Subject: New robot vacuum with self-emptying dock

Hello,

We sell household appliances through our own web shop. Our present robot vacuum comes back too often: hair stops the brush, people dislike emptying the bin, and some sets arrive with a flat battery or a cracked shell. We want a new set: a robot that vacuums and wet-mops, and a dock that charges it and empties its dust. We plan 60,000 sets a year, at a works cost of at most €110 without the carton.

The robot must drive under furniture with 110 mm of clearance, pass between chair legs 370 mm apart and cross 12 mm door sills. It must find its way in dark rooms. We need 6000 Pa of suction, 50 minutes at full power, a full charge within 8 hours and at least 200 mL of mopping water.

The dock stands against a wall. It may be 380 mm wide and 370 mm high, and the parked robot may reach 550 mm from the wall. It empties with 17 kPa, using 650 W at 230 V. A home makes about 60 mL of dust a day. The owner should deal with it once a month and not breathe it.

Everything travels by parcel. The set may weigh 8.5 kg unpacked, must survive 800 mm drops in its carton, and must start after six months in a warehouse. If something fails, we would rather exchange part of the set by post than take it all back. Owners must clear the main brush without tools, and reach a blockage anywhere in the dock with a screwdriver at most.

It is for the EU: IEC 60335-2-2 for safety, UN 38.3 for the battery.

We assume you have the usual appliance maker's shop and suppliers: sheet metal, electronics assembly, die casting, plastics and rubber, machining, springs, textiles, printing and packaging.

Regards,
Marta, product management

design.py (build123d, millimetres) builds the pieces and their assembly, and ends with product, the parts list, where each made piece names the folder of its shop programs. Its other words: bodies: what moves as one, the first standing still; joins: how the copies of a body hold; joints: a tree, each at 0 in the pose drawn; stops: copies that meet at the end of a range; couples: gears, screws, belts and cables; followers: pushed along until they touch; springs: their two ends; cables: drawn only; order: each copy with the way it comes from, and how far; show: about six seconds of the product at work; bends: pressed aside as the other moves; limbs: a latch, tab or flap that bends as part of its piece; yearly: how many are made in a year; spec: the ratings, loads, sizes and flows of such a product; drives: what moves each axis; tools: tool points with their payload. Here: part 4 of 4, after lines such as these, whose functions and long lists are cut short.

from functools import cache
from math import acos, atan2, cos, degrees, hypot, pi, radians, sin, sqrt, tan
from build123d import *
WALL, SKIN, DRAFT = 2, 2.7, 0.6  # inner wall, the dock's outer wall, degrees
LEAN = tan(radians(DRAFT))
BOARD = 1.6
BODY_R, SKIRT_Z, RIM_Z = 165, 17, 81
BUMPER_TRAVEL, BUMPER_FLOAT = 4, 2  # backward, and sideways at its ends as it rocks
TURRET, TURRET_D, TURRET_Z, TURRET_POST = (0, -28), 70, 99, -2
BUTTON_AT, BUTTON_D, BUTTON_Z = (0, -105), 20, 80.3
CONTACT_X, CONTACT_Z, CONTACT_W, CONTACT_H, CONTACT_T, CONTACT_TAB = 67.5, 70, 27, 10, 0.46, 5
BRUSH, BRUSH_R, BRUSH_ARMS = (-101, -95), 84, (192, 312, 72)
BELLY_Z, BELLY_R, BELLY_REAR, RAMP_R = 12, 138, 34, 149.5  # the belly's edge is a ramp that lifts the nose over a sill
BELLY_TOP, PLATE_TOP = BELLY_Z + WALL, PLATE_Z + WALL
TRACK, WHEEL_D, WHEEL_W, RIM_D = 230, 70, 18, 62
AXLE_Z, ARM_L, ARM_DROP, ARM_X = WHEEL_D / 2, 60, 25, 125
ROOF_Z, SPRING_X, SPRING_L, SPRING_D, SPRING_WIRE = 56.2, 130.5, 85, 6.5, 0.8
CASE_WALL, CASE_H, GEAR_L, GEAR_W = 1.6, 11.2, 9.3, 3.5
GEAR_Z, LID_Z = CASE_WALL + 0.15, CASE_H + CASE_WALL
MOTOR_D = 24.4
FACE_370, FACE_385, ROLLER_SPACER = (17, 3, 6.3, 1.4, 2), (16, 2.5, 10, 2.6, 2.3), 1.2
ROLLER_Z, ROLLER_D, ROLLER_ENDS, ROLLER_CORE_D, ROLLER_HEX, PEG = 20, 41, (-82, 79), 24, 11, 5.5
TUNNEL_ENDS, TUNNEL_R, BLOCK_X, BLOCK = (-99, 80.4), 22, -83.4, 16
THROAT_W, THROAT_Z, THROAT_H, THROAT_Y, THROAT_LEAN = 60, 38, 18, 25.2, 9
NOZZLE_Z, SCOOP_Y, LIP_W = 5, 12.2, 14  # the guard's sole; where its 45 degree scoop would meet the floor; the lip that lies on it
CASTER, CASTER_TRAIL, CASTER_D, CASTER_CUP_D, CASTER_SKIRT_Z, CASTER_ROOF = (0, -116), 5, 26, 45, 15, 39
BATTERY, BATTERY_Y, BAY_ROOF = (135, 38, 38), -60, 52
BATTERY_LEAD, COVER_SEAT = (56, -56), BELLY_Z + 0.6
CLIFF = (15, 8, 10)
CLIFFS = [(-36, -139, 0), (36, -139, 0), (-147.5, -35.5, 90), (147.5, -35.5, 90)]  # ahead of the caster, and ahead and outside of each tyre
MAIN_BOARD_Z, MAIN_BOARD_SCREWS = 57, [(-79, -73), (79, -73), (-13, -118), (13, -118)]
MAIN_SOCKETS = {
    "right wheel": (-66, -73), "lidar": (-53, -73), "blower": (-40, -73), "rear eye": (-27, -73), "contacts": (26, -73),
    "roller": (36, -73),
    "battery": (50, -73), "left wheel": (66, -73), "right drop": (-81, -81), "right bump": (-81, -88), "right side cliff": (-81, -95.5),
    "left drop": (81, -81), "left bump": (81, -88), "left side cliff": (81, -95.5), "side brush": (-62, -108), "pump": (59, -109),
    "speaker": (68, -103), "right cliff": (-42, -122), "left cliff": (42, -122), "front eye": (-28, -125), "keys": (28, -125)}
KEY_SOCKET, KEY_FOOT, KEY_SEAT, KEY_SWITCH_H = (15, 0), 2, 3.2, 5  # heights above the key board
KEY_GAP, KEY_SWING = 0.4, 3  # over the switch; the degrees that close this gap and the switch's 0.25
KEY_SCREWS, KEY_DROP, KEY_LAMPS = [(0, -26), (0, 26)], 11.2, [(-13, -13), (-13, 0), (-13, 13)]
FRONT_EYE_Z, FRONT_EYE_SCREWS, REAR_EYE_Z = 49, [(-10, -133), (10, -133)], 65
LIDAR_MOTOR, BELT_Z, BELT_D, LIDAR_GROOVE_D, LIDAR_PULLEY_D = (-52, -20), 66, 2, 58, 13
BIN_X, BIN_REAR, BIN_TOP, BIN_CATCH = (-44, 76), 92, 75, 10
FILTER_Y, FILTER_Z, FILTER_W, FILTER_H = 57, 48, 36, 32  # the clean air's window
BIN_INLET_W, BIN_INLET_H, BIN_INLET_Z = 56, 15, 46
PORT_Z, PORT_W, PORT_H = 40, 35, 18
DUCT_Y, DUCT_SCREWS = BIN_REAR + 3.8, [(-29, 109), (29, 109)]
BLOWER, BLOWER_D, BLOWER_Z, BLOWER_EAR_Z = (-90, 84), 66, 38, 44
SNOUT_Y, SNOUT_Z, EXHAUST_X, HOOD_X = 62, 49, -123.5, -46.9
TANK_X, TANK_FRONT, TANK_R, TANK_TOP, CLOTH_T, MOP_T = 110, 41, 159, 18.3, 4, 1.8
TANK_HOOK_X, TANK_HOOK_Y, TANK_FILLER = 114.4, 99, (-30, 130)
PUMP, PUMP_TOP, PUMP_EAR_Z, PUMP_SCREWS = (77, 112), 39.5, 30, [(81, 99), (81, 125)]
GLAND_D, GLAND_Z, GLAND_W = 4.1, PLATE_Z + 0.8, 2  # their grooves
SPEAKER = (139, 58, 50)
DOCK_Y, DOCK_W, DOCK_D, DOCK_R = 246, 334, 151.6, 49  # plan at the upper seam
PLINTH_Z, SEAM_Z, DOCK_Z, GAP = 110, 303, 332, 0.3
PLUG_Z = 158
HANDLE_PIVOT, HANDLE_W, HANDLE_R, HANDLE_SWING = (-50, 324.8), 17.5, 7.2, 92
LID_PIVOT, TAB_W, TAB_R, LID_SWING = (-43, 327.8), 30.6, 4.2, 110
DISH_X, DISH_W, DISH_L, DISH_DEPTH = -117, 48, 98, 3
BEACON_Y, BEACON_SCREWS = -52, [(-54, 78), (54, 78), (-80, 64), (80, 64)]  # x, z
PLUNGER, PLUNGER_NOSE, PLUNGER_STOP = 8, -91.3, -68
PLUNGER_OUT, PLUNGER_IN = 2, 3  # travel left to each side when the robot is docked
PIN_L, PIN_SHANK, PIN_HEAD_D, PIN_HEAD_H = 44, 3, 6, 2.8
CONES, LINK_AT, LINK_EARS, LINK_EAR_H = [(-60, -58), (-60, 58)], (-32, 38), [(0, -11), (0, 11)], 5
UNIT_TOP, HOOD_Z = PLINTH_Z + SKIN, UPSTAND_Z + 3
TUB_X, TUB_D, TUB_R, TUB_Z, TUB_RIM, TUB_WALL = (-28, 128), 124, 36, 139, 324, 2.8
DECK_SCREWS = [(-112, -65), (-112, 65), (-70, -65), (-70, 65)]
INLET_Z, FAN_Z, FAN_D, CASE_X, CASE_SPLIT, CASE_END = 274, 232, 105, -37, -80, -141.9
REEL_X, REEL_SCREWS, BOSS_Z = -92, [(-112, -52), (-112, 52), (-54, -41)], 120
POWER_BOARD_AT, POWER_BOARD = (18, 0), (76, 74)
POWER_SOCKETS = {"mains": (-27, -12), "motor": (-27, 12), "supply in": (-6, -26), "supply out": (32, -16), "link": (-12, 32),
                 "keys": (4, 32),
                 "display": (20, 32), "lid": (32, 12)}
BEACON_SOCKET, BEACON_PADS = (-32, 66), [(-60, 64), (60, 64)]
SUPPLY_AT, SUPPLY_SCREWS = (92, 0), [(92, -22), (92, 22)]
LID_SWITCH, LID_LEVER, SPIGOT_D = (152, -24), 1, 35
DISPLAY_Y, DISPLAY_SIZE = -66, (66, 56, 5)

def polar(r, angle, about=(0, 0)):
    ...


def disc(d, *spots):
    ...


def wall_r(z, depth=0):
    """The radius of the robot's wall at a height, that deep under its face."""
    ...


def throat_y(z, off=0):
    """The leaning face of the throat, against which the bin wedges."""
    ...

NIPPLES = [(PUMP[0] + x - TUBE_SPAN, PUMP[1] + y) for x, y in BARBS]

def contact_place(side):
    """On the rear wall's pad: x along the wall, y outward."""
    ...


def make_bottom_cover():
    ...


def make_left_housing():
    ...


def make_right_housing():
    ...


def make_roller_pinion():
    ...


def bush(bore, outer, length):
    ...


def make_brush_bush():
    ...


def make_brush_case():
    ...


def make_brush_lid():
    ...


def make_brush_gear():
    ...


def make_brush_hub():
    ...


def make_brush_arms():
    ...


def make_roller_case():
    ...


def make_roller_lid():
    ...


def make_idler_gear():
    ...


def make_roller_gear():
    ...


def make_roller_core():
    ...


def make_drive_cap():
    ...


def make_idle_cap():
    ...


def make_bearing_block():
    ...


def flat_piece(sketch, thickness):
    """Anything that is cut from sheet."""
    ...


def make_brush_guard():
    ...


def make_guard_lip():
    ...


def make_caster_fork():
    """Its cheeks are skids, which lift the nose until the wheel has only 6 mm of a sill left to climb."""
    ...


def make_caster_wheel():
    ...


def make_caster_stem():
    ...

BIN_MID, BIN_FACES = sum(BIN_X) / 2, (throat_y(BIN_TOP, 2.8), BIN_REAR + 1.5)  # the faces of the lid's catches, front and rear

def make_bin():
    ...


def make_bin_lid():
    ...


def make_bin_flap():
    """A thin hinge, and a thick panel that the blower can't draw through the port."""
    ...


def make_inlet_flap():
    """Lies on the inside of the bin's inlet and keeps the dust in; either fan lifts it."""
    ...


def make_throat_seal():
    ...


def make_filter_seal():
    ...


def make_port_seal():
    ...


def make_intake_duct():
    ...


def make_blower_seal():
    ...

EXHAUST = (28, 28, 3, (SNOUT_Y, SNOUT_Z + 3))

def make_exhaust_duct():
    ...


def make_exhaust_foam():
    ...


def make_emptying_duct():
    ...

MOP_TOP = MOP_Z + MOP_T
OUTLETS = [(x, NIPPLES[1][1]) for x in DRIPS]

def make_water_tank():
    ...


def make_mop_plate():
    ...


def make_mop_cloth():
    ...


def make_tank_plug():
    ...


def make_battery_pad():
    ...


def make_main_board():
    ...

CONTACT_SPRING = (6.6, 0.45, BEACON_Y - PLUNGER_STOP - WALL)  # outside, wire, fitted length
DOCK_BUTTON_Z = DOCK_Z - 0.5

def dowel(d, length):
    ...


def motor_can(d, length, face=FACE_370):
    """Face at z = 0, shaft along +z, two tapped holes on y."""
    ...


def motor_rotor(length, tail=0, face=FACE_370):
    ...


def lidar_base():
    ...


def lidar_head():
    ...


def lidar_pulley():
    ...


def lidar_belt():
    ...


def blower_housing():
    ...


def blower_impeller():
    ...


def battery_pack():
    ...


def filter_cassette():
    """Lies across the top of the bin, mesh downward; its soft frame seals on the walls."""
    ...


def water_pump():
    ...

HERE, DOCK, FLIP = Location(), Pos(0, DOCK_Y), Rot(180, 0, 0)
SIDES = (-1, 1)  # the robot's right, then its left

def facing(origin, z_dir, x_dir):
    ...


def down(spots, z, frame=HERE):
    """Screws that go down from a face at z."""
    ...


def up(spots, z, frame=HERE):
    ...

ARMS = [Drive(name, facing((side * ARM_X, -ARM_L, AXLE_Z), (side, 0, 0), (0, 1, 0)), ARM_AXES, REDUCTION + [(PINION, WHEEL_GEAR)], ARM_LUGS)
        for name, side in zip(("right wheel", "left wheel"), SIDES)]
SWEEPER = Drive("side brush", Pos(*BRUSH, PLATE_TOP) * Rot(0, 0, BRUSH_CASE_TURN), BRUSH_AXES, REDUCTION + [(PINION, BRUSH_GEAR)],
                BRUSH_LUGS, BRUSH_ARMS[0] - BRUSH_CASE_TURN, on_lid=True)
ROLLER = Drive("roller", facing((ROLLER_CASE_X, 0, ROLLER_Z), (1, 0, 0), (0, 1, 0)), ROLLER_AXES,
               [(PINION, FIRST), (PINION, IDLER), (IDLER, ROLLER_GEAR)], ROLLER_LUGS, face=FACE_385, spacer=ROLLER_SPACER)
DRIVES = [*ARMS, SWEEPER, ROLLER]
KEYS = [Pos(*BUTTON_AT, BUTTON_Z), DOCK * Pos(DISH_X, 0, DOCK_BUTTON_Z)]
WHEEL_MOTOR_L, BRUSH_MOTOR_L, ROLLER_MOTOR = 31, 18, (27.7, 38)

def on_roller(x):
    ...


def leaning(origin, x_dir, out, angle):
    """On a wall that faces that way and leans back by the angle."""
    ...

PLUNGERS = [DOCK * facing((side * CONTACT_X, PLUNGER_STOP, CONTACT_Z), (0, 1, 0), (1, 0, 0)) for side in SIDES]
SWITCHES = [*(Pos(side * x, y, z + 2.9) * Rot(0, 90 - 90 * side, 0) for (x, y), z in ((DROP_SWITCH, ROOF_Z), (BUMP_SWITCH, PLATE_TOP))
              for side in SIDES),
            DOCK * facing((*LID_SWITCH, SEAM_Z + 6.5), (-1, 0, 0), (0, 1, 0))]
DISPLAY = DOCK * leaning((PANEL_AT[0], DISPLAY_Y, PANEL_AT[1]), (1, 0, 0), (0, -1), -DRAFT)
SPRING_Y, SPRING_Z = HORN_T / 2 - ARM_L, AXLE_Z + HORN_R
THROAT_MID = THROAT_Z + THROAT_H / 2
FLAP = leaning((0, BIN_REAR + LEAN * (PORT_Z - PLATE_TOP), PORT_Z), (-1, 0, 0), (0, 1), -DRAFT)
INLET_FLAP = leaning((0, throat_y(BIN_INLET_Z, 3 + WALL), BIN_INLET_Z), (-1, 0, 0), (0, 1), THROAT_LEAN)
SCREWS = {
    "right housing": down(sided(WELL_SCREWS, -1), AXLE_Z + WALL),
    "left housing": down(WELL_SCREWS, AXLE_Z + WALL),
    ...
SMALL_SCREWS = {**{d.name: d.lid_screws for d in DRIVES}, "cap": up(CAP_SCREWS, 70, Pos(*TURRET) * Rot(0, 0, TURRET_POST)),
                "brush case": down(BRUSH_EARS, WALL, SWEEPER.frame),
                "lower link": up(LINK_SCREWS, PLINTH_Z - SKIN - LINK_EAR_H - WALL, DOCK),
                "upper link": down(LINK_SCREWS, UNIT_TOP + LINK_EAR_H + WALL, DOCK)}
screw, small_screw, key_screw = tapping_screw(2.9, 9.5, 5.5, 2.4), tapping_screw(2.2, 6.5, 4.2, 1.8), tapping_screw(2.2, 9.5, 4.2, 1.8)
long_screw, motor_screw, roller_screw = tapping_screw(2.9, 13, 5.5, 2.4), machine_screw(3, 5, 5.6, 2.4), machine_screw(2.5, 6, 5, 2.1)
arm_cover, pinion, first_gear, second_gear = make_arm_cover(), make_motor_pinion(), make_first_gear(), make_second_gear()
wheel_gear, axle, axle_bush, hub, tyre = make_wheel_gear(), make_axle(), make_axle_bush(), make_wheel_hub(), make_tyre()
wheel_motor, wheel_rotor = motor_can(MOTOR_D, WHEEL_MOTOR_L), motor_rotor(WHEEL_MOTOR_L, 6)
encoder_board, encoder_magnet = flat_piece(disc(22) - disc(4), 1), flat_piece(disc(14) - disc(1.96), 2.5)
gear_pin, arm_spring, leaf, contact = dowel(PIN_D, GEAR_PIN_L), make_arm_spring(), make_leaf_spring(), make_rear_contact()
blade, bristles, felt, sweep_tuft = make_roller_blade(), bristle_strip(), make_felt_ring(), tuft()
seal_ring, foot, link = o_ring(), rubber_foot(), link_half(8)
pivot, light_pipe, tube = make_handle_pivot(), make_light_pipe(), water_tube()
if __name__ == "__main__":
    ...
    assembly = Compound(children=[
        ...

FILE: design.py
        *[d.frame * arm_cover for d in ARMS],  # Arm cover
        *[d.motor * wheel_motor for d in ARMS],  # Wheel motor
        *[d.motor * wheel_rotor for d in ARMS],  # Wheel rotor
        *[d.motor * Pos(0, 0, -WHEEL_MOTOR_L - 2.2) * encoder_board for d in ARMS],  # Encoder board
        *[d.motor * Pos(0, 0, -WHEEL_MOTOR_L - 5.8) * encoder_magnet for d in ARMS],  # Encoder magnet
        *[d.gear(0, 2) * pinion for d in DRIVES[:3]],  # Motor pinion
        ROLLER.gear(0, 2) * make_roller_pinion(),  # Roller pinion-1
        *[d.gear(1) * first_gear for d in DRIVES],  # First gear
        *[d.gear(2, GEAR_Z + GEAR_L) * FLIP * second_gear for d in DRIVES[:3]],  # Second gear
        *[place * gear_pin for d in DRIVES for place in d.pins],  # Gear pin
        *[d.gear(3) * wheel_gear for d in ARMS],  # Wheel gear
        *[d.gear(3, -WHEEL_W) * axle for d in ARMS],  # Axle
        *[d.gear(3, z) * axle_bush for d in ARMS for z in (CASE_WALL - 4, CASE_H)],  # Axle bush
        *[d.gear(3, TRACK / 2 - WHEEL_W / 2 - ARM_X) * hub for d in ARMS],  # Wheel hub
        *[d.gear(3, TRACK / 2 - WHEEL_W / 2 - ARM_X) * tyre for d in ARMS],  # Tyre
        HERE * make_right_housing(),  # Right housing-1
        HERE * make_left_housing(),  # Left housing-1
        *[facing((side * SPRING_X, SPRING_Y, SPRING_Z), (0, 1, 0), (1, 0, 0)) * arm_spring for side in SIDES],  # Arm spring
        Pos(*CASTER) * make_caster_fork(),  # Caster fork-1
        Pos(*CASTER, CASTER_ROOF + 10.2) * make_caster_stem(),  # Caster stem-1
        facing((0, CASTER[1] + CASTER_TRAIL, CASTER_D / 2), (1, 0, 0), (0, 1, 0)) * make_caster_wheel(),  # Caster wheel-1
        facing((-9, CASTER[1] + CASTER_TRAIL, CASTER_D / 2), (1, 0, 0), (0, 1, 0)) * dowel(3, 18),  # Caster pin-1
        SWEEPER.frame * make_brush_case(),  # Brush case-1
        SWEEPER.frame * make_brush_lid(),  # Brush lid-1
        SWEEPER.gear(3, CASE_WALL - 8) * make_brush_bush(),  # Brush bush-1
        SWEEPER.gear(3) * make_brush_gear(),  # Brush gear-1
        SWEEPER.motor * motor_can(MOTOR_D, BRUSH_MOTOR_L),  # Brush motor-1
        SWEEPER.motor * motor_rotor(BRUSH_MOTOR_L),  # Brush rotor-1
        Pos(*BRUSH) * Rot(0, 0, BRUSH_ARMS[0]) * make_brush_hub(),  # Brush hub-1
        Pos(*BRUSH) * Rot(0, 0, BRUSH_ARMS[0]) * make_brush_arms(),  # Brush arms-1
        *[Pos(*BRUSH) * Rot(0, 0, angle) * sweep_tuft for angle in BRUSH_ARMS],  # Tuft
        ROLLER.frame * make_roller_case(),  # Roller case-1
        ROLLER.frame * make_roller_lid(),  # Roller lid-1
        ROLLER.gear(2) * make_idler_gear(),  # Idler gear-1
        ROLLER.gear(3, 0) * make_roller_gear(),  # Roller gear-1
        ROLLER.gear(3, -4.4) * bush(10, 12.9, 5),  # Drive bearing inner-1
        ROLLER.gear(3, -4.4) * bush(13.1, 19, 5),  # Drive bearing outer-1
        ROLLER.motor * motor_can(*ROLLER_MOTOR, FACE_385),  # Roller motor-1
        ROLLER.motor * motor_rotor(ROLLER_MOTOR[1], face=FACE_385),  # Roller rotor-1
        on_roller(ROLLER_ENDS[0] + 2.5) * make_roller_core(),  # Roller core-1
        *[on_roller(ROLLER_ENDS[0] + 2.5) * Rot(0, 0, angle) * blade for angle in (0, 120, 240)],  # Roller blade
        *[on_roller(ROLLER_ENDS[0] + 2.5) * Rot(0, 0, angle) * bristles for angle in (60, 180, 300)],  # Bristle strip
        on_roller(ROLLER_ENDS[1] - 2.5) * make_drive_cap(),  # Drive cap-1
        on_roller(ROLLER_ENDS[0] + 2.5) * FLIP * make_idle_cap(),  # Idle cap-1
        *[on_roller(x) * felt for x in (ROLLER_ENDS[1], ROLLER_ENDS[0] - 1)],  # Felt ring
        on_roller(ROLLER_ENDS[0] - 6) * dowel(4, 12),  # Roller pin-1
        on_roller(BLOCK_X - 4) * bush(4, 5.6, 4),  # Idle bearing inner-1
        on_roller(BLOCK_X - 4) * bush(5.8, 9, 4),  # Idle bearing outer-1
        on_roller(BLOCK_X) * FLIP * make_bearing_block(),  # Bearing block-1
        HERE * make_brush_guard(),  # Brush guard-1
        facing((-1.5, SCOOP_Y + 0.1, 0.1), (0, -1, 1), (1, 0, 0)) * make_guard_lip(),  # Guard lip-1
        Pos(*TURRET) * lidar_base(),  # Lidar base-1
        Pos(*TURRET) * lidar_head(),  # Lidar head-1
        Pos(*LIDAR_MOTOR) * lidar_pulley(),  # Lidar pulley-1
        HERE * lidar_belt(),  # Lidar belt-1
        HERE * make_bin(),  # Bin-1
        HERE * make_bin_lid(),  # Bin lid-1
        FLAP * make_bin_flap(),  # Bin flap-1
        INLET_FLAP * make_inlet_flap(),  # Inlet flap-1
        HERE * filter_cassette(),  # HEPA filter-1
        leaning((0, throat_y(THROAT_MID), THROAT_MID), (1, 0, 0), (0, 1), THROAT_LEAN) * make_throat_seal(),  # Throat seal-1
        leaning((HOOD_X - LEAN * (FILTER_Z - PLATE_TOP), FILTER_Y, FILTER_Z), (0, 1, 0), (1, 0), DRAFT) * make_filter_seal(),  # Filter seal-1
        facing((0, DUCT_Y, PORT_Z + 1.5), (0, -1, 0), (1, 0, 0)) * make_port_seal(),  # Port seal-1
        HERE * make_intake_duct(),  # Intake duct-1
        Pos(*BLOWER, BLOWER_Z - WALL) * make_blower_seal(),  # Blower seal-1
        Pos(*BLOWER) * blower_housing(),  # Blower-1
        Pos(*BLOWER) * blower_impeller(),  # Blower impeller-1
        HERE * make_exhaust_duct(),  # Exhaust duct-1
        facing((EXHAUST_X - 8, *EXHAUST[3]), (-1, 0, 0), (0, 1, 0)) * make_exhaust_foam(),  # Exhaust foam-1
        HERE * make_emptying_duct(),  # Emptying duct-1
        HERE * make_water_tank(),  # Water tank-1
        HERE * make_mop_plate(),  # Mop plate-1
        HERE * make_mop_cloth(),  # Mop cloth-1
        Pos(*TANK_FILLER, TANK_TOP) * make_tank_plug(),  # Tank plug-1
        *[place * seal_ring for place in down(NIPPLES, GLAND_Z + GLAND_W / 2)],  # Water seal
        HERE * water_pump(),  # Water pump-1
        *[Pos(*nipple) * tube for nipple in NIPPLES],  # Water tube
        facing(SPEAKER, (1, 0, 0.01), (0, 1, 0)) * flat_piece(disc(20), 5),  # Speaker-1
        Pos(0, BATTERY_Y, BELLY_Z) * battery_pack(),  # Battery-1
        Pos(0, BATTERY_Y, BAY_ROOF - 3) * make_battery_pad(),  # Battery pad-1
        HERE * make_bottom_cover(),  # Bottom cover-1
        Pos(0, 0, MAIN_BOARD_Z) * make_main_board(),  # Main board-1
        *[place * screw for group in SCREWS.values() for place in group],  # Screw
        *[place * small_screw for group in SMALL_SCREWS.values() for place in group],  # Small screw
        *[place * key_screw for keys in KEYS for place in up(KEY_SCREWS, -KEY_DROP - BOARD, keys)],  # Key screw
        *[place * long_screw for place in down(DECK_SCREWS, SEAM_Z + WALL, DOCK)],  # Deck screw
        *[place * motor_screw for d in DRIVES[:3] for place in d.motor_screws],  # Motor screw
        *[place * roller_screw for place in ROLLER.motor_screws],  # Roller screw
    ])


# ================================================================ the product
WHITE, BLACK, ROSE = "#f4f4f6 plastic", "#141414 plastic", "#d9977f paint"
GREY, DARK, NATURAL, FOAM = "#b9b9be plastic", "#3a3a3e plastic", "#ece6d6 plastic", "#303030 foam"
MADE = {
    ("ABS", WHITE): ["Chassis", "Upper shell", "Bottom cover", "Right housing", "Left housing", "Plinth", "Plinth deck", "Plinth duct",
                     "Hatch cover", "Bag guard", "Inlet duct", "Handle pivot"],
    ("ABS V0", WHITE): ["Bag chamber"],
    ("PC-ABS", WHITE): ["Top cover", "Bumper", "Turret cap", "Dock lid"],
    ("PC-ABS V0", WHITE): ["Unit base", "Unit shell", "End shell", "Control deck", "Grille frame", "Grille"],
    ("ABS", GREY): ["Bumper strip", "Brush guard", "Right arm", "Left arm", "Arm cover", "Water tank", "Mop plate"],
    ("ABS", DARK): ["Wheel hub", "Brush case", "Roller core", "Intake duct", "Exhaust duct", "Emptying duct"],
    ("ABS", BLACK): ["Plunger", "Beacon mask"],
    ("ABS", ROSE): ["Round key", "Long key", "Handle"],
    ("PC", BLACK): ["Front window", "Docking panel"],
    ("PC", "#dcdce2 translucent plastic"): ["Front panel"],
    ("PC", "#3a3a3e translucent plastic"): ["Light pipe"],
    ("PC", "clear"): ["Bin", "Bin lid"],
    ("PP V0", DARK): ["Motor case", "Motor cowl"],
    ("acetal (POM)", NATURAL): ["First gear", "Wheel gear", "Brush gear", "Roller gear", "Bearing block"],
    ("acetal (POM)", BLACK): ["Caster wheel"],
    ("PA6", NATURAL): ["Motor pinion", "Roller pinion", "Second gear", "Idler gear", "Caster fork", "Drive cap", "Idle cap"],
    ("PA6", BLACK): ["Brush hub", "Brush lid", "Roller lid"],
    ("PA6-GF30", DARK): ["Roller case"],
    ("TPE", "black rubber"): ["Tyre"],
    ("TPU", "black rubber"): ["Brush arms"],
    ("TPU", "#e2602c rubber"): ["Roller blade"],
    ("silicone", "black rubber"): ["Mouth seal", "Tank plug"],
    ("rubber NBR", "black rubber"): ["Bin flap", "Inlet flap", "Guard lip"],
    ("rubber EPDM", "black rubber"): ["Fan cup", "Tail cup"],
    ("foam", FOAM): ["Throat seal", "Filter seal", "Port seal", "Blower seal", "Exhaust foam", "Battery pad", "Riser seal", "Outlet seal",
                     "Exhaust seal", "Motor filter", "Lid gasket", "Hatch gasket"],
    ("felt", "#8c8c8c felt"): ["Felt ring"],
    ("fabric", "#9aa3ad fabric"): ["Mop cloth"],
    ("free-cutting steel 11SMnPb30", "blackened steel"): ["Axle"],
    ("cold-heading steel C10C", "zinc steel"): ["Caster stem"],
    ("sintered bronze", "bronze"): ["Axle bush", "Brush bush"],
    ("spring steel", "steel"): ["Arm spring", "Contact spring"],
    ("stainless spring steel 301", "stainless steel"): ["Leaf spring"],
    ("brass C260", "nickel"): ["Rear contact", "Contact pin"],
    ("FR4", "green"): ["Main board", "Key board", "Beacon board", "Power board"],
}
pieces = {name: {"folder": name.lower().replace(" ", "_"), "material": material, "finish": finish}
          for (material, finish), names in MADE.items() for name in names}


def buy(what, **parts):
    """A bought unit, by its parts: name=(material, finish, grams)."""
    for name, (material, finish, grams) in parts.items():
        pieces[name.replace("_", " ")] = {"bought": what, "material": material, "finish": finish, "grams": grams}


STEEL, BOXED = ("steel", "zinc steel"), ("ABS", BLACK)
buy("DC motor 370, 12 V 4 W, splined shaft, with Hall encoder", Wheel_motor=(*STEEL, 36), Wheel_rotor=("copper", "copper", 16),
    Encoder_board=("FR4", "green", 1.5), Encoder_magnet=("ferrite", DARK, 1.5))
buy("DC motor 310, 12 V 2 W, splined shaft", Brush_motor=(*STEEL, 20), Brush_rotor=("copper", "copper", 9))
buy("DC motor 385, 14.4 V 15 W, splined shaft", Roller_motor=(*STEEL, 50), Roller_rotor=("copper", "copper", 24))
buy("lidar module 5 V 2 W, 8 m, with motor and belt", Lidar_base=(*BOXED, 105), Lidar_head=(*BOXED, 68),
    Lidar_pulley=("acetal (POM)", NATURAL, 6), Lidar_belt=("rubber", "#e2602c rubber", 1))
buy("brushless blower motor 14.4 V 38 W, 6000 Pa, with driver", Blower=(*BOXED, 120), Blower_impeller=("PA6-GF30", GREY, 35))
buy("vacuum motor 230 V 650 W, 17 kPa, double insulated, with thermal cut-out", Suction_motor=(*STEEL, 640),
    Suction_rotor=("aluminium", "aluminium", 290))
buy("lever microswitch 30 V 1 A", Switch=("PBT", BLACK, 0.6), Switch_lever=("stainless spring steel 301", "stainless steel", 0.1))
buy("battery pack 14.4 V 5000 mAh, 4S2P 18650 lithium, with protection board, thermistor and keyed socket",
    Battery=("lithium cells", "#2f62b5 plastic", 390))
buy("diaphragm water pump 5 V 1 W, with check valves", Water_pump=("PP", NATURAL, 22))
buy("silicone tube 4 x 6, 62 long", Water_tube=("silicone", "clear", 1.2))
buy("infrared cliff sensor 3.3 V", Cliff_sensor=(*BOXED, 2))
buy("infrared obstacle sensor 3.3 V", Front_eye=(*BOXED, 8))
buy("twin infrared homing receiver 3.3 V", Rear_eye=(*BOXED, 1.5))
buy("speaker 20 mm 8 ohm 1 W", Speaker=("steel", BLACK, 5))
buy("pleated HEPA-12 filter 106 x 65 with a mesh pre-filter, in a TPE frame", HEPA_filter=("TPE", WHITE, 22))
buy("pleated exhaust filter 88 x 54 in a TPE frame", Exhaust_filter=("TPE", WHITE, 16))
buy("nonwoven dust bag 3.0 L with card collar", Dust_bag=("fabric", "#f0eee8 fabric", 28))
buy("steel pin 3 x 18, knurled at one end", Caster_pin=(*STEEL, 1))
buy("grooved pin ISO 8742 3 x 40", Lid_pin=(*STEEL, 2))
buy("nylon bristle tuft", Tuft=("PA6", BLACK, 0.3))
buy("nylon strip brush 156 mm", Bristle_strip=("PA6", BLACK, 3))
buy("cord grommet, bore 6.6, for a 10 mm hole", Cord_grommet=("TPE", BLACK, 0.3))
buy("cord reel 230 V 6 A, 3 m, with slip rings, ratchet and cord anchor", Cord_reel=("PP", DARK, 330))
buy("rewireable mains plug 230 V 6 A, with cord grip", Mains_plug=("PVC", BLACK, 22))
buy("power supply module 230 V to 24 V 1 A, fused", Power_supply=(*BOXED, 70))
buy("LED display module 5 V", Display=("FR4", "#dcdce2 plastic", 18))
buy("spring-contact docking connector, 4 poles, 24 V 2 A", Link_connector=("PBT", BLACK, 4))
buy("lever microswitch 30 V 2 A", Lid_switch=("PBT", BLACK, 0.6), Lid_switch_lever=("stainless spring steel 301", "stainless steel", 0.1))
for name in ("Leaf spring", "Switch lever", "Lid switch lever"):
    pieces[name]["flexible"] = True
for name, (spacing, d, *_), pitch in (("Wheel motor", FACE_370, 0.5), ("Brush motor", FACE_370, 0.5), ("Roller motor", FACE_385, 0.45)):
    pieces[name]["threads"] = [{"male": False, "d": d, "pitch": pitch, "from": [0, y, 0], "to": [0, y, -4]}
                               for y in (-spacing / 2, spacing / 2)]
pieces.update({name: {"bought": size} for name, size in {
    "Screw": "TAPPING 2.9x9.5", "Small screw": "TAPPING 2.2x6.5", "Key screw": "TAPPING 2.2x9.5", "Deck screw": "TAPPING 2.9x13",
    "Motor screw": "ISO7045 M3x5", "Roller screw": "ISO7045 M2.5x6",  # set with thread lock
    "Gear pin": "ISO2338 2x14", "Roller pin": "ISO2338 4x12",
    "Drive bearing inner": "BEARING 6800", "Drive bearing outer": "BEARING 6800", "Idle bearing inner": "BEARING 684",
    "Idle bearing outer": "BEARING 684", "Magnet": "MAGNET 6x3", "Lid magnet": "MAGNET 6x3", "Water seal": "ORING 4x1.5",
    "Foot": "FOOT 10x3"}.items()})


def some(name, *numbers):
    return [f"{name}-{k}" for k in numbers]


def one(*names):
    return [f"{name}-1" for name in names]


def screws(*groups, table=SCREWS, name="Screw"):
    """The copies in these groups of a table of screws."""
    owners = [group for group, places in table.items() for _ in places]
    return [f"{name}-{k + 1}" for k, owner in enumerate(owners) if owner in groups]


def small_screws(*groups):
    return screws(*groups, table=SMALL_SCREWS, name="Small screw")


def at(place, *point):
    return [round(v, 3) for v in (place * Pos(*point)).position]


def hinge(name, on, where, axis, **more):
    return {"name": name, "type": "hinge", "on": on, "moves": name, "at": list(where), "axis": list(axis), **more}


def put(copies, way=(0, 0, 1), travel=120):
    return {"put": [copies] if isinstance(copies, str) else copies, "from": list(way), "travel": travel}


def group(name, first, *steps):
    return {"group": name, "steps": [{"put": [first] if isinstance(first, str) else first}, *steps]}


BELOW, LEFT, RIGHT, AHEAD, BEHIND = (0, 0, -1), (-1, 0, 0), (1, 0, 0), (0, -1, 0), (0, 1, 0)
UPRIGHT = (0, 0, 1)
ROBOT_SCREWS = list(SCREWS)[:list(SCREWS).index("strip")]
ROLLER_STRIPS = some("Roller blade", 1, 2, 3) + some("Bristle strip", 1, 2, 3)

bodies = {
    "dock": ["Plinth-1"],
    "robot": one("Chassis", "Upper shell", "Top cover", "Turret cap", "Round key", "Long key", "Key board", "Rear eye", "Front eye",
                 "Right housing", "Left housing", "Brush case", "Brush lid", "Brush bush", "Brush motor", "Roller case", "Roller lid",
                 "Roller motor", "Drive bearing outer", "Idle bearing outer", "Bearing block", "Brush guard", "Guard lip", "Lidar base",
                 "Lidar belt", "Bin", "Bin lid", "Bin flap", "Inlet flap", "HEPA filter", "Throat seal", "Filter seal", "Port seal",
                 "Intake duct", "Blower seal", "Blower", "Exhaust duct", "Exhaust foam", "Emptying duct", "Water tank", "Mop plate",
                 "Mop cloth", "Tank plug", "Water pump", "Speaker", "Battery", "Battery pad", "Bottom cover", "Main board")
    + some("Magnet", *range(1, 7)) + some("Rear contact", 1, 2) + some("Leaf spring", 1, 2) + some("Switch", 1, 2, 3, 4)
    + some("Switch lever", 1, 2, 3, 4) + some("Cliff sensor", 1, 2, 3, 4) + some("Gear pin", 5, 6, 7, 8) + some("Arm spring", 1, 2)
    + some("Water seal", 1, 2) + some("Water tube", 1, 2) + some("Key screw", 1, 2) + some("Motor screw", 5, 6)
    + some("Roller screw", 1, 2) + screws(*ROBOT_SCREWS) + small_screws("side brush", "roller", "cap", "brush case"),
    "bumper": one("Bumper", "Front window", "Bumper strip") + screws("strip"),
    "caster swivel": one("Caster fork", "Caster stem", "Caster pin"),
    "caster wheel": one("Caster wheel"),
    "side brush": one("Brush gear", "Brush hub", "Brush arms") + some("Tuft", 1, 2, 3) + screws("side brush"),
    "roller": one("Roller core", "Roller gear", "Drive cap", "Idle cap", "Roller pin", "Drive bearing inner", "Idle bearing inner")
    + ROLLER_STRIPS + some("Felt ring", 1, 2),
    "lidar": one("Lidar head"),
    "lidar motor": one("Lidar pulley"),
    "blower": one("Blower impeller"),
    "suction": one("Suction rotor"),
    "handle": one("Handle") + some("Handle pivot", 1, 2),
    "lid": one("Dock lid", "Lid gasket", "Lid pin") + some("Lid magnet", 3, 4),
}
joints = [
    {"name": "drive", "type": "turn-slide", "on": "dock", "moves": "robot", "at": [0, 0, AXLE_Z], "axis": list(AHEAD),
     "about": list(UPRIGHT), "range": {"slide": [0, 300], "turn": [-180, 180]}, "after": {"drive.slide": 300}, "loose": True},
    {"name": "bumper", "type": "slide", "on": "robot", "moves": "bumper", "at": [0, -BODY_R, 50], "axis": list(BEHIND),
     "range": [0, BUMPER_TRAVEL]},
    hinge("caster swivel", "robot", (*CASTER, CASTER_ROOF + 5), UPRIGHT),
    hinge("caster wheel", "caster swivel", (0, CASTER[1] + CASTER_TRAIL, CASTER_D / 2), RIGHT),
    hinge("lidar", "robot", (*TURRET, BELT_Z), UPRIGHT),
    hinge("lidar motor", "robot", (*LIDAR_MOTOR, BELT_Z), UPRIGHT),
    hinge("blower", "robot", (*BLOWER, BLOWER_Z + 20), UPRIGHT),
    hinge("suction", "dock", (CASE_SPLIT, DOCK_Y, FAN_Z), RIGHT),
    hinge("handle", "dock", (HANDLE_PIVOT[0], DOCK_Y, HANDLE_PIVOT[1]), BEHIND, range=[0, HANDLE_SWING], holds_by="hand"),
    # A hand swings the lid; shut, two pairs of magnets hold it with 12 N against 2.5 N of gasket and switch
    hinge("lid", "dock", (LID_PIVOT[0], DOCK_Y, LID_PIVOT[1]), AHEAD, range=[0, LID_SWING], holds_by="hand"),
]
stops = [{"joint": "bumper", "at": end, "between": one("Bumper strip", "Chassis")} for end in (0, BUMPER_TRAVEL)]
stops += [{"joint": "handle", "at": end, "between": one("Handle", "Control deck")} for end in (0, HANDLE_SWING)]
stops += [{"joint": "lid", "at": 0, "between": one("Dock lid", "Unit shell")},
          {"joint": "lid", "at": LID_SWING, "between": one("Dock lid", "Unit shell")}]
couples = [{"follows": "lidar motor", "drive": "lidar", "between": one("Lidar pulley", "Lidar head"), "belt": "Lidar belt-1"}]
springs, followers, bends = [], [], [one("Lid switch lever", "Dock lid")]
joins = [
    *[[a, b, "press"] for a, b in (
        one("Caster stem", "Caster fork"), one("Caster pin", "Caster fork"), one("Brush bush", "Brush case"),
        one("Drive cap", "Roller core"),
        one("Idle cap", "Roller core"), one("Roller pin", "Idle cap"), one("Roller pin", "Idle bearing inner"),
        one("Idle bearing outer", "Bearing block"),
        one("Drive bearing outer", "Roller case"), one("Drive bearing inner", "Roller gear"), one("HEPA filter", "Bin"),
        one("Exhaust duct", "Blower"), one("Exhaust foam", "Exhaust duct"), one("Tank plug", "Water tank"), one("Lid pin", "Dock lid"),
        one("Dust bag", "Inlet duct"), one("Motor filter", "Bag chamber"), one("Exhaust filter", "Grille"),
        *[(f"Cliff sensor-{k}", "Chassis-1") for k in (1, 2, 3, 4)], ("Switch-3", "Chassis-1"), ("Switch-4", "Chassis-1"),
        *[(tube, other) for tube in some("Water tube", 1, 2) for other in one("Chassis", "Water pump")])],
    *[[a, b, "glue"] for a, b in (
        one("Front window", "Bumper"), one("Guard lip", "Brush guard"), one("Throat seal", "Chassis"), one("Rear eye", "Upper shell"),
        one("Filter seal", "Intake duct"), one("Port seal", "Emptying duct"), one("Blower seal", "Intake duct"), one("Intake duct", "Chassis"),
        one("Speaker", "Chassis"), one("Battery pad", "Chassis"), one("Felt ring", "Drive cap"), ("Felt ring-2", "Idle cap-1"),
        one("Docking panel", "Plinth"), one("Plinth duct", "Plinth"), one("Riser seal", "Plinth deck"), ("Riser seal-2", "Unit base-1"),
        one("Inlet duct", "Bag chamber"), one("Outlet seal", "Bag chamber"), one("Exhaust seal", "Exhaust filter"),
        one("Display", "Bag chamber"), one("Grille frame", "End shell"), one("Lid gasket", "Dock lid"), one("Lid switch", "Bag chamber"),
        one("Hatch gasket", "Hatch cover"), one("Beacon mask", "Beacon board"), one("Front panel", "Unit shell"),
        ("Handle pivot-1", "Handle-1"), ("Handle pivot-2", "Handle-1"), *[(f"Tuft-{k}", "Brush arms-1") for k in (1, 2, 3)],
        *[(f"Foot-{k}", "Plinth-1") for k in (1, 2, 3, 4)], *[(f"Light pipe-{k}", "Control deck-1") for k in (1, 2, 3)],
        *[(f"Magnet-{k}", "Upper shell-1" if k <= 3 else "Top cover-1") for k in range(1, 7)],
        *[(f"Lid magnet-{k}", "Unit shell-1" if k <= 2 else "Dock lid-1") for k in range(1, 5)])],
    *[[*one(flap, "Bin"), "glue"] for flap in ("Bin flap", "Inlet flap")],  # along the top edge only, so that the rest can lift
    [*one("Brush arms", "Brush hub"), "overmould"],
    [*one("Mop cloth", "Mop plate"), "glue"],  # held by hook-and-loop tape, so that it comes off to be washed
    *[[f"Magnet-{k}", f"Magnet-{k + 3}", "magnet"] for k in (1, 2, 3)],
    [*one("Water tank", "Mop plate"), "weld"],

    *[[*one(a, b), "snap"] for a, b in (("Mop plate", "Chassis"), ("Brush guard", "Chassis"), ("Bin lid", "Bin"),
                                        ("Cord grommet", "Grille frame"), ("Grille", "Grille frame"))],
    [*one("Bin", "Chassis"), "rests"], [*one("Unit base", "Plinth deck"), "rests"], [*one("Bag guard", "Bag chamber"), "rests"],
]

GEARS = [[f"Motor pinion-{k}", f"First gear-{k}", f"Second gear-{k}", last]
         for k, last in enumerate(("Wheel gear-1", "Wheel gear-2", "Brush gear-1"), 1)]
GEARS += [["Roller pinion-1", "First gear-4", "Idler gear-1", "Roller gear-1"]]
CASES = one("Right arm", "Left arm", "Brush case", "Roller case")
LIDS = some("Arm cover", 1, 2) + one("Brush lid", "Roller lid")
MOTORS = [("Wheel motor-1", "Wheel rotor-1"), ("Wheel motor-2", "Wheel rotor-2"), one("Brush motor", "Brush rotor"),
          one("Roller motor", "Roller rotor")]
for k, (d, gears, case, (_, rotor)) in enumerate(zip(DRIVES, GEARS, CASES, MOTORS)):
    carrier = ("right arm", "left arm", "robot", "robot")[k]
    names = [f"{d.name} motor", f"{d.name} first gear", f"{d.name} second gear", d.name]
    bodies.update({names[0]: [rotor, gears[0]], names[1]: [gears[1]], names[2]: [gears[2]]})
    joints += [hinge(name, carrier, at(d.frame, *spot, 5), UPRIGHT if d is SWEEPER else RIGHT) for name, spot in zip(names, d.axes)]
    couples += [{"follows": names[i], "drive": names[i + 1], "ratio": -d.pairs[i][1] / d.pairs[i][0], "between": gears[i:i + 2]}
                for i in (2, 1, 0)]
    joins += [[gears[0], rotor, "press"], *[[pin, wall, "press"] for pin in some("Gear pin", 2 * k + 1, 2 * k + 2)
                                            for wall in (case, LIDS[k])]]

for k, (side, hand, d) in enumerate(zip(SIDES, ("Right", "Left"), ARMS), 1):
    arm, case, housing, contact = f"{hand.lower()} arm", f"{hand} arm-1", f"{hand} housing-1", f"{hand.lower()} contact"
    mine = lambda *names: [f"{name}-{k}" for name in names]
    pair = lambda name: some(name, 2 * k - 1, 2 * k)
    bodies[arm] = [case, *mine("Arm cover", "Wheel motor", "Encoder board"), *pair("Gear pin"), *pair("Axle bush"), *pair("Motor screw"),
                   *small_screws(d.name)]
    bodies[d.name] = mine("Wheel gear", "Axle", "Wheel hub", "Tyre")
    bodies[f"{d.name} motor"] += mine("Encoder magnet")
    bodies[contact] = mine("Plunger", "Contact pin")
    joints[2:2] = [hinge(arm, "robot", (side * TRACK / 2, -ARM_L, AXLE_Z), LEFT, range=[0, ARM_DROP], lifted=True),
                   {"name": contact, "type": "slide", "on": "dock", "moves": contact, "at": at(PLUNGERS[k - 1], 0, 0, -5),
                    "axis": list(BEHIND), "range": [-PLUNGER_OUT, PLUNGER_IN]}]
    followers += [{"joint": contact, "between": mine("Contact pin", "Rear contact"), "toward": -1}]
    stops += [{"joint": arm, "at": end, "between": [case, housing]} for end in (0, ARM_DROP)]
    stops += [{"joint": contact, "at": end, "between": [*mine("Plunger"), other]}
              for end, other in ((-PLUNGER_OUT, "Docking panel-1"), (PLUNGER_IN, "Beacon board-1"))]
    springs += [
        {"copy": f"Arm spring-{k}", "from": [arm, [side * SPRING_X, SPRING_Y, SPRING_Z]],
         "to": ["robot", [side * SPRING_X, SPRING_Y + SPRING_L, SPRING_Z]]},
        {"copy": f"Contact spring-{k}", "from": [contact, at(PLUNGERS[k - 1], 0, 0, WALL)],
         "to": ["dock", at(PLUNGERS[k - 1], 0, 0, WALL + CONTACT_SPRING[2])]}]
    bends += [[f"Leaf spring-{k}", "Bumper-1"], [f"Switch lever-{k}", case], [f"Switch lever-{k + 2}", "Bumper strip-1"]]
    joins += [[*mine("Axle", "Wheel gear"), "press"], [*mine("Axle", "Wheel hub"), "press"], [*mine("Tyre", "Wheel hub"), "overmould"],
              [pair("Axle bush")[0], case, "press"], [pair("Axle bush")[1], *mine("Arm cover"), "press"],
              [*mine("Switch"), housing, "press"],
              [*mine("Plunger", "Contact pin"), "overmould"], [*mine("Leaf spring"), "Chassis-1", "clamp"],
              [*mine("Rear contact"), "Upper shell-1", "glue"]]


def arm_steps(k):
    d, gears, case, motor = DRIVES[k - 1], GEARS[k - 1], CASES[k - 1], MOTORS[k - 1]
    out, back = d.out, [-v for v in d.out]
    return [group(f"wheel {k}", f"Wheel hub-{k}", put(f"Tyre-{k}", out, 25)),
            group(f"cover {k}", f"Arm cover-{k}", put(f"Axle bush-{2 * k}", back, 20)),
            group(f"arm {k}", case, put(f"Axle bush-{2 * k - 1}", out, 20), put(some("Gear pin", 2 * k - 1, 2 * k), out, 20),
                  put([*motor, f"Encoder board-{k}", f"Encoder magnet-{k}"], back, 45), put(some("Motor screw", 2 * k - 1, 2 * k), out, 20),
                  put(gears[0], out, 20), put(gears[1], out, 20), put(f"Axle-{k}", out, 40), put(gears[3], out, 20), put(gears[2], out, 20),
                  put(f"@cover {k}", out, 20), put(small_screws(d.name), out, 20), put(f"@wheel {k}", back, 45))]


def key_steps(k):
    return [put(f"Round key-{k}", BELOW), put(f"Long key-{k}", BELOW), put(f"Key board-{k}", BELOW),
            put(some("Key screw", 2 * k - 1, 2 * k), BELOW)]


order = [
    # the plinth
    *[group(f"contact {k}", f"Contact pin-{k}", put(f"Plunger-{k}", BEHIND, 50)) for k in (1, 2)],
    group("beacon", "Beacon board-1", put("Beacon mask-1", AHEAD, 20)),
    group("hatch", "Hatch cover-1", put("Hatch gasket-1")),
    group("panel", "Docking panel-1", put("Mouth seal-1", BEHIND, 40), put("@contact 1", BEHIND, 50), put("@contact 2", BEHIND, 50),
          put(some("Contact spring", 1, 2), BEHIND, 30), put("@beacon", BEHIND, 30), put(screws("beacon"), BEHIND, 20)),
    group("plinth deck", "Plinth deck-1", put("Link connector-1", BELOW), put(small_screws("lower link"), BELOW), put("Riser seal-1")),
    {"put": ["Plinth-1"]}, put(some("Foot", 1, 2, 3, 4), BELOW, 10), put("Plinth duct-1", travel=180), put("@panel", AHEAD, 40),
    put("@plinth deck"), put(screws("plinth"), BELOW), put("@hatch", BELOW, 20), put(screws("hatch"), BELOW),
    # the upper unit; the leads are plugged into the power board before the chamber covers it, and into their loads afterwards
    group("chamber", "Bag chamber-1", put("Inlet duct-1", RIGHT, 40), {"put": ["Motor filter-1"], "path": [[12, 0, 0], [0, 0, 130]]},
          put("Outlet seal-1", LEFT), put("Motor case-1", LEFT), put(screws("motor case"), LEFT), put("Fan cup-1", LEFT),
          put(one("Suction motor", "Suction rotor"), LEFT), put("Tail cup-1", LEFT), put("Motor cowl-1", LEFT), put(screws("cowl"), LEFT),
          put("Display-1", AHEAD, 20), put(one("Lid switch", "Lid switch lever"))),
    group("shell", "Unit shell-1", put("Front panel-1", AHEAD, 20), put(some("Lid magnet", 1, 2))),
    group("end", "End shell-1", put("Grille frame-1", RIGHT), put("Cord grommet-1", LEFT, 30)),
    group("grille", "Grille-1", put("Exhaust filter-1", RIGHT), put("Exhaust seal-1", RIGHT)),
    group("lid", "Dock lid-1", put("Lid gasket-1", BELOW, 40), put(some("Lid magnet", 3, 4), BELOW, 40), put("Lid pin-1", AHEAD, 100)),
    group("deck", "Control deck-1", put(some("Light pipe", 1, 2, 3), BELOW), *key_steps(2), put("Handle pivot-1", AHEAD, 30),
          put("Handle pivot-2", BEHIND, 30)),
    group("unit", "Unit base-1", put("Link connector-2"), put(small_screws("upper link")), put("Riser seal-2"),
          put(one("Cord reel", "Power supply", "Power board")), put(screws("reel", "supply", "power board")),
          put("@chamber"), put(screws("chamber legs"), BELOW), put("@shell", travel=230), put(screws("unit shell")), put("@end", LEFT),
          put(screws("end shell"), LEFT), put("@grille", LEFT, 40), put("Mains plug-1", LEFT, 30),
          {"put": ["Dust bag-1"], "path": [[-6.5, 0, 0], [0, 0, 200]]}, put("Bag guard-1", travel=200), put("@lid"), put("@deck", (-0.05, 0, 1)),
          put(some("Deck screw", 1, 2, 3, 4)), put("Handle-1")),
    put("@unit"),
    # the robot's modules
    *arm_steps(1), *arm_steps(2),
    group("brush motor", "Brush lid-1", put(list(MOTORS[2])), put(some("Motor screw", 5, 6), BELOW), put("Motor pinion-3", BELOW)),
    group("brush drive", "Brush case-1", put("Brush bush-1"), put(some("Gear pin", 5, 6)), put("First gear-3"), put("Brush gear-1"),
          put("Second gear-3"), put("@brush motor"), put(small_screws("side brush"))),
    group("side brush", "Brush hub-1", put("Brush arms-1"),
          *[put(f"Tuft-{k}", (*polar(1, angle), 0), 20) for k, angle in enumerate(BRUSH_ARMS, 1)]),
    group("roller drive", "Roller case-1", put(one("Drive bearing inner", "Drive bearing outer"), LEFT), put(some("Gear pin", 7, 8), RIGHT),
          put(list(MOTORS[3]), LEFT), put(some("Roller screw", 1, 2), RIGHT), *[put(gear, RIGHT) for gear in GEARS[3]],
          put("Roller lid-1", RIGHT), put(small_screws("roller"), RIGHT)),
    group("roller", "Roller core-1", put(ROLLER_STRIPS, RIGHT, 170), put("Drive cap-1", RIGHT), put("Idle cap-1", LEFT),
          put("Felt ring-1", RIGHT), put("Felt ring-2", LEFT), put("Roller pin-1", LEFT),
          put(one("Idle bearing inner", "Idle bearing outer"), LEFT), put("Bearing block-1", LEFT)),
    group("guard", "Brush guard-1", put("Guard lip-1", UPRIGHT, 20)),
    group("caster", "Caster fork-1", put("Caster wheel-1", BELOW), put("Caster pin-1", RIGHT, 40)),
    group("blower", one("Blower", "Blower impeller"), put("Exhaust duct-1", LEFT), put("Exhaust foam-1", LEFT)),
    group("bin", "Bin-1", {"put": ["Inlet flap-1"], "path": [[0, 6, 0], [0, 0, 60]]}, put("HEPA filter-1"), put("Bin flap-1", BEHIND, 10),
          put("Bin lid-1")),
    group("tank", "Mop plate-1", put("Water tank-1"), put("Tank plug-1"), put(some("Water seal", 1, 2)), put("Mop cloth-1", BELOW)),
    group("top", "Upper shell-1", put(some("Magnet", 1, 2, 3)), put("Turret cap-1", BELOW), put(small_screws("cap"), BELOW), *key_steps(1),
          *[put(f"Rear contact-{k}", tuple(Plane(contact_place(side)).y_dir), 20) for k, side in enumerate(SIDES, 1)],
          {"put": ["Rear eye-1"], "path": [[0, -3, 0], [0, 0, -60]]}),
    group("bumper", "Bumper-1", put("Front window-1", BEHIND, 200)),
    group("cover", "Top cover-1", put(some("Magnet", 4, 5, 6), BELOW)),
    # the robot
    group("robot", "Chassis-1", put("@caster", BELOW), put("Caster stem-1"), put(some("Cliff sensor", 1, 2, 3, 4)),
          put("@arm 1"), put("@arm 2"),
          put(one("Right housing", "Left housing")), put(screws("right housing", "left housing")), put(some("Arm spring", 1, 2)),
          *[put([f"Switch-{k}", f"Switch lever-{k}"]) for k in (1, 2, 3, 4)], put(some("Leaf spring", 1, 2)),
          put("@brush drive"), put(small_screws("brush case")), put("@roller drive"), put(screws("roller case")),
          put(one("Intake duct", "Emptying duct", "Water pump", "Speaker", "Front eye")), put(screws("duct", "pump", "front eye")),
          put(some("Water tube", 1, 2)), put(one("Throat seal", "Filter seal", "Port seal", "Blower seal")),
          put("@blower"), put(screws("blower")), put(one("Lidar base", "Lidar head", "Lidar pulley", "Lidar belt")), put(screws("lidar")),
          put("Main board-1"), put(screws("main board")),
          put("@top"), put(screws("shell"), BELOW), put("@bumper"), put("Bumper strip-1", BELOW), put(screws("strip"), BELOW),
          put("Battery pad-1", BELOW), put("Battery-1", BELOW), put("Bottom cover-1", BELOW), put(screws("bottom cover"), BELOW),
          {"put": ["@roller"], "path": [[-5.3, 0, 0], [0, 0, -60]]}, put("@guard", BELOW), put("@side brush", BELOW),
          put(screws("side brush"), BELOW), put("@tank", BELOW), put("@bin"), put("@cover")),
    put("@robot", AHEAD, 60),
]


def loom(cores, d, start, end, *way, on=("robot", "robot"), frame=HERE):
    """Cores of these colours, bundled from one (point, heading) to another in smooth bends through the points of the way."""
    points = [Vector(p) for p in (start[0], *way, end[0])]
    legs = [(b - a).normalized() for a, b in zip(points, points[1:])]
    headings = [Vector(start[1]), *((a + b).normalized() for a, b in zip(legs, legs[1:])), Vector(end[1])]
    places = []
    for a, b, u, v in zip(points, points[1:], headings, headings[1:]):
        pull = 0.38 * (b - a).length
        bend = Edge.make_bezier(a, a + u * pull, b - v * pull, b)
        count = 1 if b is points[-1] and on[0] != on[1] else 2 + int(bend.length / 20)
        places += [(on[0], bend @ (k / count), bend % (k / count)) for k in range(count)]
    places.append((on[1], points[-1], headings[-1]))
    spread = d / 2 / sin(pi / len(cores)) if len(cores) > 1 else 0
    wires = [{"d": d, "finish": f"{colour} plastic", "through": []} for colour in cores]
    across, before = Plane(points[0], z_dir=headings[0]).x_dir, headings[0]
    for body, point, heading in places:
        across, before = across - (before + heading) * (across.dot(heading) / (1 + before.dot(heading))), heading
        for k, wire in enumerate(wires):
            x, y = polar(spread, 360 * k / len(cores))
            wire["through"].append([body, at(frame, *(point + across * x + heading.cross(across) * y)), [round(v, 3) for v in heading]])
    return wires


def to_terminals(wires, switch, pitch):
    """Parts two cores at both ends: for the pins of their socket, and for the switch's common and make terminals."""
    socket = Pos(sum((Vector(wire["through"][0][1]) for wire in wires), Vector()) / 2)
    for wire, side, x in zip(wires, SIDES, (-5, 0)):
        wire["through"][0][1], wire["through"][-1][1] = at(socket, 0, side * pitch / 2, 0), at(switch, x, 8.75, 0)
    return wires


def dock_loom(cores, d, start, end, *way, to="dock"):
    return loom(cores, d, start, end, *way, on=("dock", to), frame=DOCK)


def main_socket(name, pin=0):
    x, y = MAIN_SOCKETS[name]
    return (x + pin, y, MAIN_BOARD_Z + BOARD), UPRIGHT


def power_socket(name, heading=UPRIGHT):
    x, y = POWER_SOCKETS[name]
    return (POWER_BOARD_AT[0] + x, POWER_BOARD_AT[1] + y, BOSS_Z + BOARD + (heading != UPRIGHT) * 2.2), heading


def key_socket(x, y, z):
    return (x + KEY_SOCKET[0], y + KEY_SOCKET[1], z - KEY_DROP - BOARD), UPRIGHT


def terminal(drive, length):
    return at(drive.motor, 9.5, 0, -length - 1.2)


# Rails, and the loom that reaches each load:
#   14.4 V, 6.5 A   from the pack through a 7 A fuse and a power switch on the main board; the long key turns it on, and the robot ships
#                   with it off. Two DRV8870 bridges, limited to 1.5 A, drive the wheel motors; their five-core looms also carry the Hall
#                   encoders. Low-side switches with shunts drive the roller (1 A; cut off at 3 A at once, and above 1.2 A after 10 s) and
#                   the side brush (0.15 A; cut off above 0.3 A after 1 s). The blower takes 2.6 A for its own driver, with speed and
#                   tacho cores.
#   5 V, 1.8 A      from a step-down converter that the pack or the dock feeds: lidar (four cores), water pump (low-side switch) and
#                   speaker (amplifier).
#   3.3 V, 0.6 A    from a regulator: mapping computer, controller, key board, four cliff sensors and the front eye (three cores each),
#                   the twin rear eye (four cores), two bumper and two wheel-drop switches (two cores each).
#   24 V, 1 A       from the dock's supply module over the link connector to the beacon board, the contact pins and the robot's charger
#                   chip, which needs no controller and reads the pack's thermistor. The power board makes 5 V for display and key board.
#   230 V, 3 A      from plug and reel through a 5 A fuse and a 16 A relay with a snubber to the suction motor; class II, two cores,
#                   no earth. The lid switch lies in series with the relay's coil.
# No stop button: either key, a dropped wheel or a cliff stops the robot's drives.
LOOMS = {  # the points that each pair of looms passes: right, left
    "wheel": ([(-83, -65, 67)], [(80, -66, 68)]),
    "drop": ([(-86, -47, 72)], [(80, -55, 67)]),
    "bump": ([(-113, -89, 63), (-149, -19, 63)], [(114, -94, 63), (147, -15, 61)]),
    "cliff": ([(-41, -137, 63)], [(38, -140, 61)]),
    "side cliff": ([(-108, -92, 68), (-146, -46, 62)], [(110, -97, 68), (146, -46, 62)]),
    "contact": ([(-9, -70, 67), (-50, -39, 69), (-73, 33, 72)], [(28, -69, 64), (41, -10, 63), (81, 26, 65), (75, 124, 66)])}
CORES = ["red", "black", "yellow", "white", "blue", "green", "orange"]
SHEATHED = ["black"]
cables = [
    # the loop lets the pack drop out of its bay to be unplugged
    *loom(["red", "red", "white", "black", "black"], 1.4, main_socket("battery"), ((*BATTERY_LEAD, BELLY_Z + BATTERY[2] + 7), BELOW),
          (49, -62, 69), (46, -45, 62), (58, -40, 58), (68, -47, 62), (62, -55, 68)),
    # both key leads lie in a loop, so that they are plugged in with the shell or the deck held 100 mm clear
    *loom(CORES, 0.6, main_socket("keys"), key_socket(*BUTTON_AT, BUTTON_Z),
          (34, -121, 70), (52, -113, 72), (74, -102, 72), (78, -86, 72), (62, -79, 72), (44, -86, 72), (30, -98, 66), (20, -104, 62)),
    *loom(CORES[:4], 0.7, main_socket("lidar"), ((LIDAR_MOTOR[0], LIDAR_MOTOR[1] - MOTOR_D / 2, 56), BEHIND), (-52, -55, 67)),
    *loom(CORES[:4], 1.2, main_socket("blower"), ((BLOWER[0] + 9, BLOWER[1] - 11.5, BLOWER_Z + 25.5), BEHIND), (-62, -7, 70)),
    *loom(CORES[:2], 1.3, main_socket("roller"), (terminal(ROLLER, ROLLER_MOTOR[1]), RIGHT), (35, -41, 68)),
    *loom(CORES[:2], 0.9, main_socket("side brush"), (terminal(SWEEPER, BRUSH_MOTOR_L), BEHIND), (-71, -117, 74), (-70, -125, 62),
          (-58, -116, 55)),
    *loom(CORES[:2], 0.9, main_socket("pump"), ((PUMP[0] + 15, PUMP[1], PUMP_TOP - 0.25), BELOW), (64, -89, 69), (72, -30, 71),
          (89, 79, 60)),
    *loom(CORES[:3], 0.7, main_socket("front eye"), ((-24, -143, FRONT_EYE_Z + 2), AHEAD), (-26, -130, 64)),
    *loom(CORES[:4], 0.7, main_socket("rear eye"), ((0, wall_r(REAR_EYE_Z, 8.65), REAR_EYE_Z), BEHIND), (-65, -27, 58), (-71, 67, 63)),
    *loom(CORES[:2], 0.7, main_socket("speaker"), ((SPEAKER[0] + 2.5, SPEAKER[1], SPEAKER[2] + 10), BELOW), (77, -87, 65), (133, -17, 63)),
    *dock_loom(SHEATHED, 6, ((-152, 0, PLUG_Z - 10), RIGHT), ((REEL_X - 50, 0, PLUG_Z - 10), RIGHT)),
    *dock_loom(SHEATHED, 4, power_socket("mains", LEFT), ((*polar(50, -30, (REEL_X, 0)), 128), LEFT), (-35, -22, 130)),
    *dock_loom(SHEATHED, 4, power_socket("motor", LEFT), ((-120.5, 34, FAN_Z), RIGHT),
              (-34, 24, 143), (-49, 36, 160), (-134, 42, 187), (-153, 41, 211), (-151, 38, 229), (-140, 37, 232)),
    *dock_loom(SHEATHED, 4, power_socket("supply in", AHEAD), ((SUPPLY_AT[0] - 16, -16, 124), BEHIND), (26, -49, 128), (59, -46, 124)),
    *dock_loom(CORES[:2], 1.2, power_socket("supply out"), ((SUPPLY_AT[0] - 28, -8, 132), RIGHT), (54, -12, 130)),
    *dock_loom(CORES[:4], 1, power_socket("link"), ((*LINK_AT, UNIT_TOP + 8), BELOW), (-13, 35, 136)),
    *dock_loom(CORES[:4], 1, ((*LINK_AT, PLINTH_Z - SKIN - 8), BELOW), ((BEACON_SOCKET[0], BEACON_Y + BOARD, BEACON_SOCKET[1]), AHEAD),
               (-32, 4, 71)),
    *dock_loom(CORES[:4], 0.7, power_socket("display"), (at(DOCK.inverse() * DISPLAY, 0, -DISPLAY_SIZE[1] / 2, 2.5), UPRIGHT),
               (41, 16, 134), (44, -56, 133), (50, -67, 146)),
    *dock_loom(CORES, 0.6, power_socket("keys"), key_socket(DISH_X, 0, DOCK_BUTTON_Z),
              (20, 35, 130), (-2, 61, 139), (-58, 62, 199), (-64, 62, 263), (-82, 58, 283), (-100, 48, 302), (-112, 40, 309),
              (-136, 26, 310), (-142, -8, 310), (-124, -36, 310), (-100, -26, 309), (-101, -6, 309)),
    *to_terminals(dock_loom(CORES[:2], 0.9, power_socket("lid"), ((*LID_SWITCH, SEAM_Z - 2.25), UPRIGHT),
                            (56, -2, 134), (66, -28, 134), (116, -36, 132), (133, -42, 147), (150, -29, 250)), SWITCHES[4], 2),
]
for k, (side, hand, colour) in enumerate(zip(SIDES, ("right", "left"), ("black", "red"))):
    place, (x, z) = contact_place(side), BEACON_PADS[k]
    encoder = at(ARMS[k].motor, 0, 11 * side, -WHEEL_MOTOR_L - 1.7), BELOW
    cables += loom(CORES[:5], 0.9, main_socket(f"{hand} wheel"), encoder, *LOOMS["wheel"][k], on=("robot", f"{hand} arm"))
    for name, switch_place in (("drop", SWITCHES[k]), ("bump", SWITCHES[k + 2])):
        twin = loom(CORES[:2], 0.7, main_socket(f"{hand} {name}"), (at(switch_place, 0, 8.75, 0), AHEAD), *LOOMS[name][k])
        cables += to_terminals(twin, switch_place, 1.25)
    for name, sensor in (("cliff", CLIFFS[k]), ("side cliff", CLIFFS[k + 2])):
        cables += loom(CORES[:3], 0.7, main_socket(f"{hand} {name}"), ((*sensor[:2], PLATE_TOP + CLIFF[2]), BELOW), *LOOMS[name][k])
    contact_tab = at(place, 0, -CONTACT_TAB, (CONTACT_T - CONTACT_H) / 2), Plane(place).y_dir
    cables += loom([colour], 1.5, main_socket("contacts", side), contact_tab, *LOOMS["contact"][k])
    tail = (side * CONTACT_X, PLUNGER_NOSE + PIN_L, CONTACT_Z), AHEAD
    cables += dock_loom([colour], 1.2, ((x, BEACON_Y + BOARD, z), BEHIND), tail, (side * 62, -37, 68), to=f"{hand} contact")

ROLL = 360 / (pi * WHEEL_D)  # degrees of a wheel for each millimetre
SPIN = TRACK / WHEEL_D  # degrees of a wheel for each degree that the robot turns on the spot


def cleaning(travel, turn, seconds, clock):
    return {"seconds": seconds, "steady": True, "move": {
        "drive.slide": travel, "drive.turn": turn, "right wheel": ROLL * travel + SPIN * turn, "left wheel": ROLL * travel - SPIN * turn,
        "caster wheel": ROLL * travel * WHEEL_D / CASTER_D, "side brush": 400 * clock, "roller": 700 * clock, "lidar": 360 * clock,
        "blower": 900 * clock, "inlet flap": 60}}


product = {
    "name": "Robot vacuum with self-emptying dock",
    "yearly": 60000,
    "pieces": pieces, "bodies": bodies, "joins": joins, "joints": joints, "stops": stops, "couples": couples,
    "followers": followers, "springs": springs, "bends": bends, "cables": cables, "order": order,
    "limbs": [{"name": f"{owner} {key.lower()}", "of": f"{key}-{k}", "box": [[-11, -21.5, -KEY_DROP], [11, 21.5, 1]],
               "at": at(place, 0, side * 21.5, (KEY_FOOT + KEY_SEAT) / 2 - KEY_DROP), "axis": [side, 0, 0], "range": [0, KEY_SWING]}
              for k, (owner, place) in enumerate(zip(("robot", "dock"), KEYS), 1) for key, side in (("Round key", 1), ("Long key", -1))]
    # the blower holds the flap shut, and the dock's suction lifts it
    + [{"name": "bin flap", "of": "Bin flap-1", "box": [[-21, -13, -1], [21, PORT_H / 2, 4]], "at": at(FLAP, 0, PORT_H / 2, 1),
        "axis": list(RIGHT), "range": [0, 70]},
       {"name": "inlet flap", "of": "Inlet flap-1", "box": [[-31, -11, -1], [31, BIN_INLET_H / 2, 2]],
        "at": at(INLET_FLAP, 0, BIN_INLET_H / 2, 0.5), "axis": list(RIGHT), "range": [0, 60]}],
    "drives": [
        *[{"joint": d.name, "by": list(motor), "rated": 0.15, "peak": 0.6, "speed": 492} for d, motor in zip(ARMS, MOTORS)],
        {"joint": "side brush", "by": list(MOTORS[2]), "rated": 0.03, "peak": 0.12, "speed": 1020},
        {"joint": "roller", "by": list(MOTORS[3]), "rated": 0.07, "peak": 0.35, "speed": 7200},
        {"joint": "lidar", "by": one("Lidar base", "Lidar pulley"), "rated": 0.004, "peak": 0.012, "speed": 1980},
        {"joint": "blower", "by": one("Blower", "Blower impeller"), "rated": 0.013, "peak": 0.03, "speed": 120000},
        {"joint": "suction", "by": one("Suction motor", "Suction rotor"), "rated": 0.13, "peak": 0.4, "speed": 192000}],
    "tools": [{"on": "Bin-1", "at": [BIN_MID, 57, 45], "payload_kg": 0.35}],
    "show": [cleaning(260, 0, 1.6, 1.6), cleaning(260, 70, 0.9, 2.5), cleaning(260, 0, 0.9, 3.4), cleaning(0, 0, 1.4, 4.8),
             {"move": {"suction": 1440, "bin flap": 70}, "light": True, "seconds": 0.7, "steady": True},
             {"move": {"bin flap": 0, "inlet flap": 0}, "seconds": 0.2},
             {"move": {"lid": 100}, "seconds": 0.8}, {"move": {"lid": 0}, "seconds": 0.6}, {"move": {"handle": 90}, "seconds": 0.6},
             {"move": {"handle": 0}, "seconds": 0.5}],
    "spec": {"size": [None, None, DOCK_Z], "grams": 7300, "volts": 230, "watts": 650, "flows": [
        {"of": "air", "bar": 0.06, "in": [0, throat_y(THROAT_MID, -3), THROAT_MID], "out": [EXHAUST_X - 25, *EXHAUST[3]], "bore": 12,
         "open": {"inlet flap": 60}},
        {"of": "air", "bar": 0.17, "in": [0, BIN_REAR + 30, PORT_Z], "out": [TUB_X[1] - 20, DOCK_Y, INLET_Z], "bore": 16},
        {"of": "water", "bar": 0.1, "in": [-30, 90, 10], "out": [*OUTLETS[0], MOP_TOP + 1], "bore": 1.5}]},
}
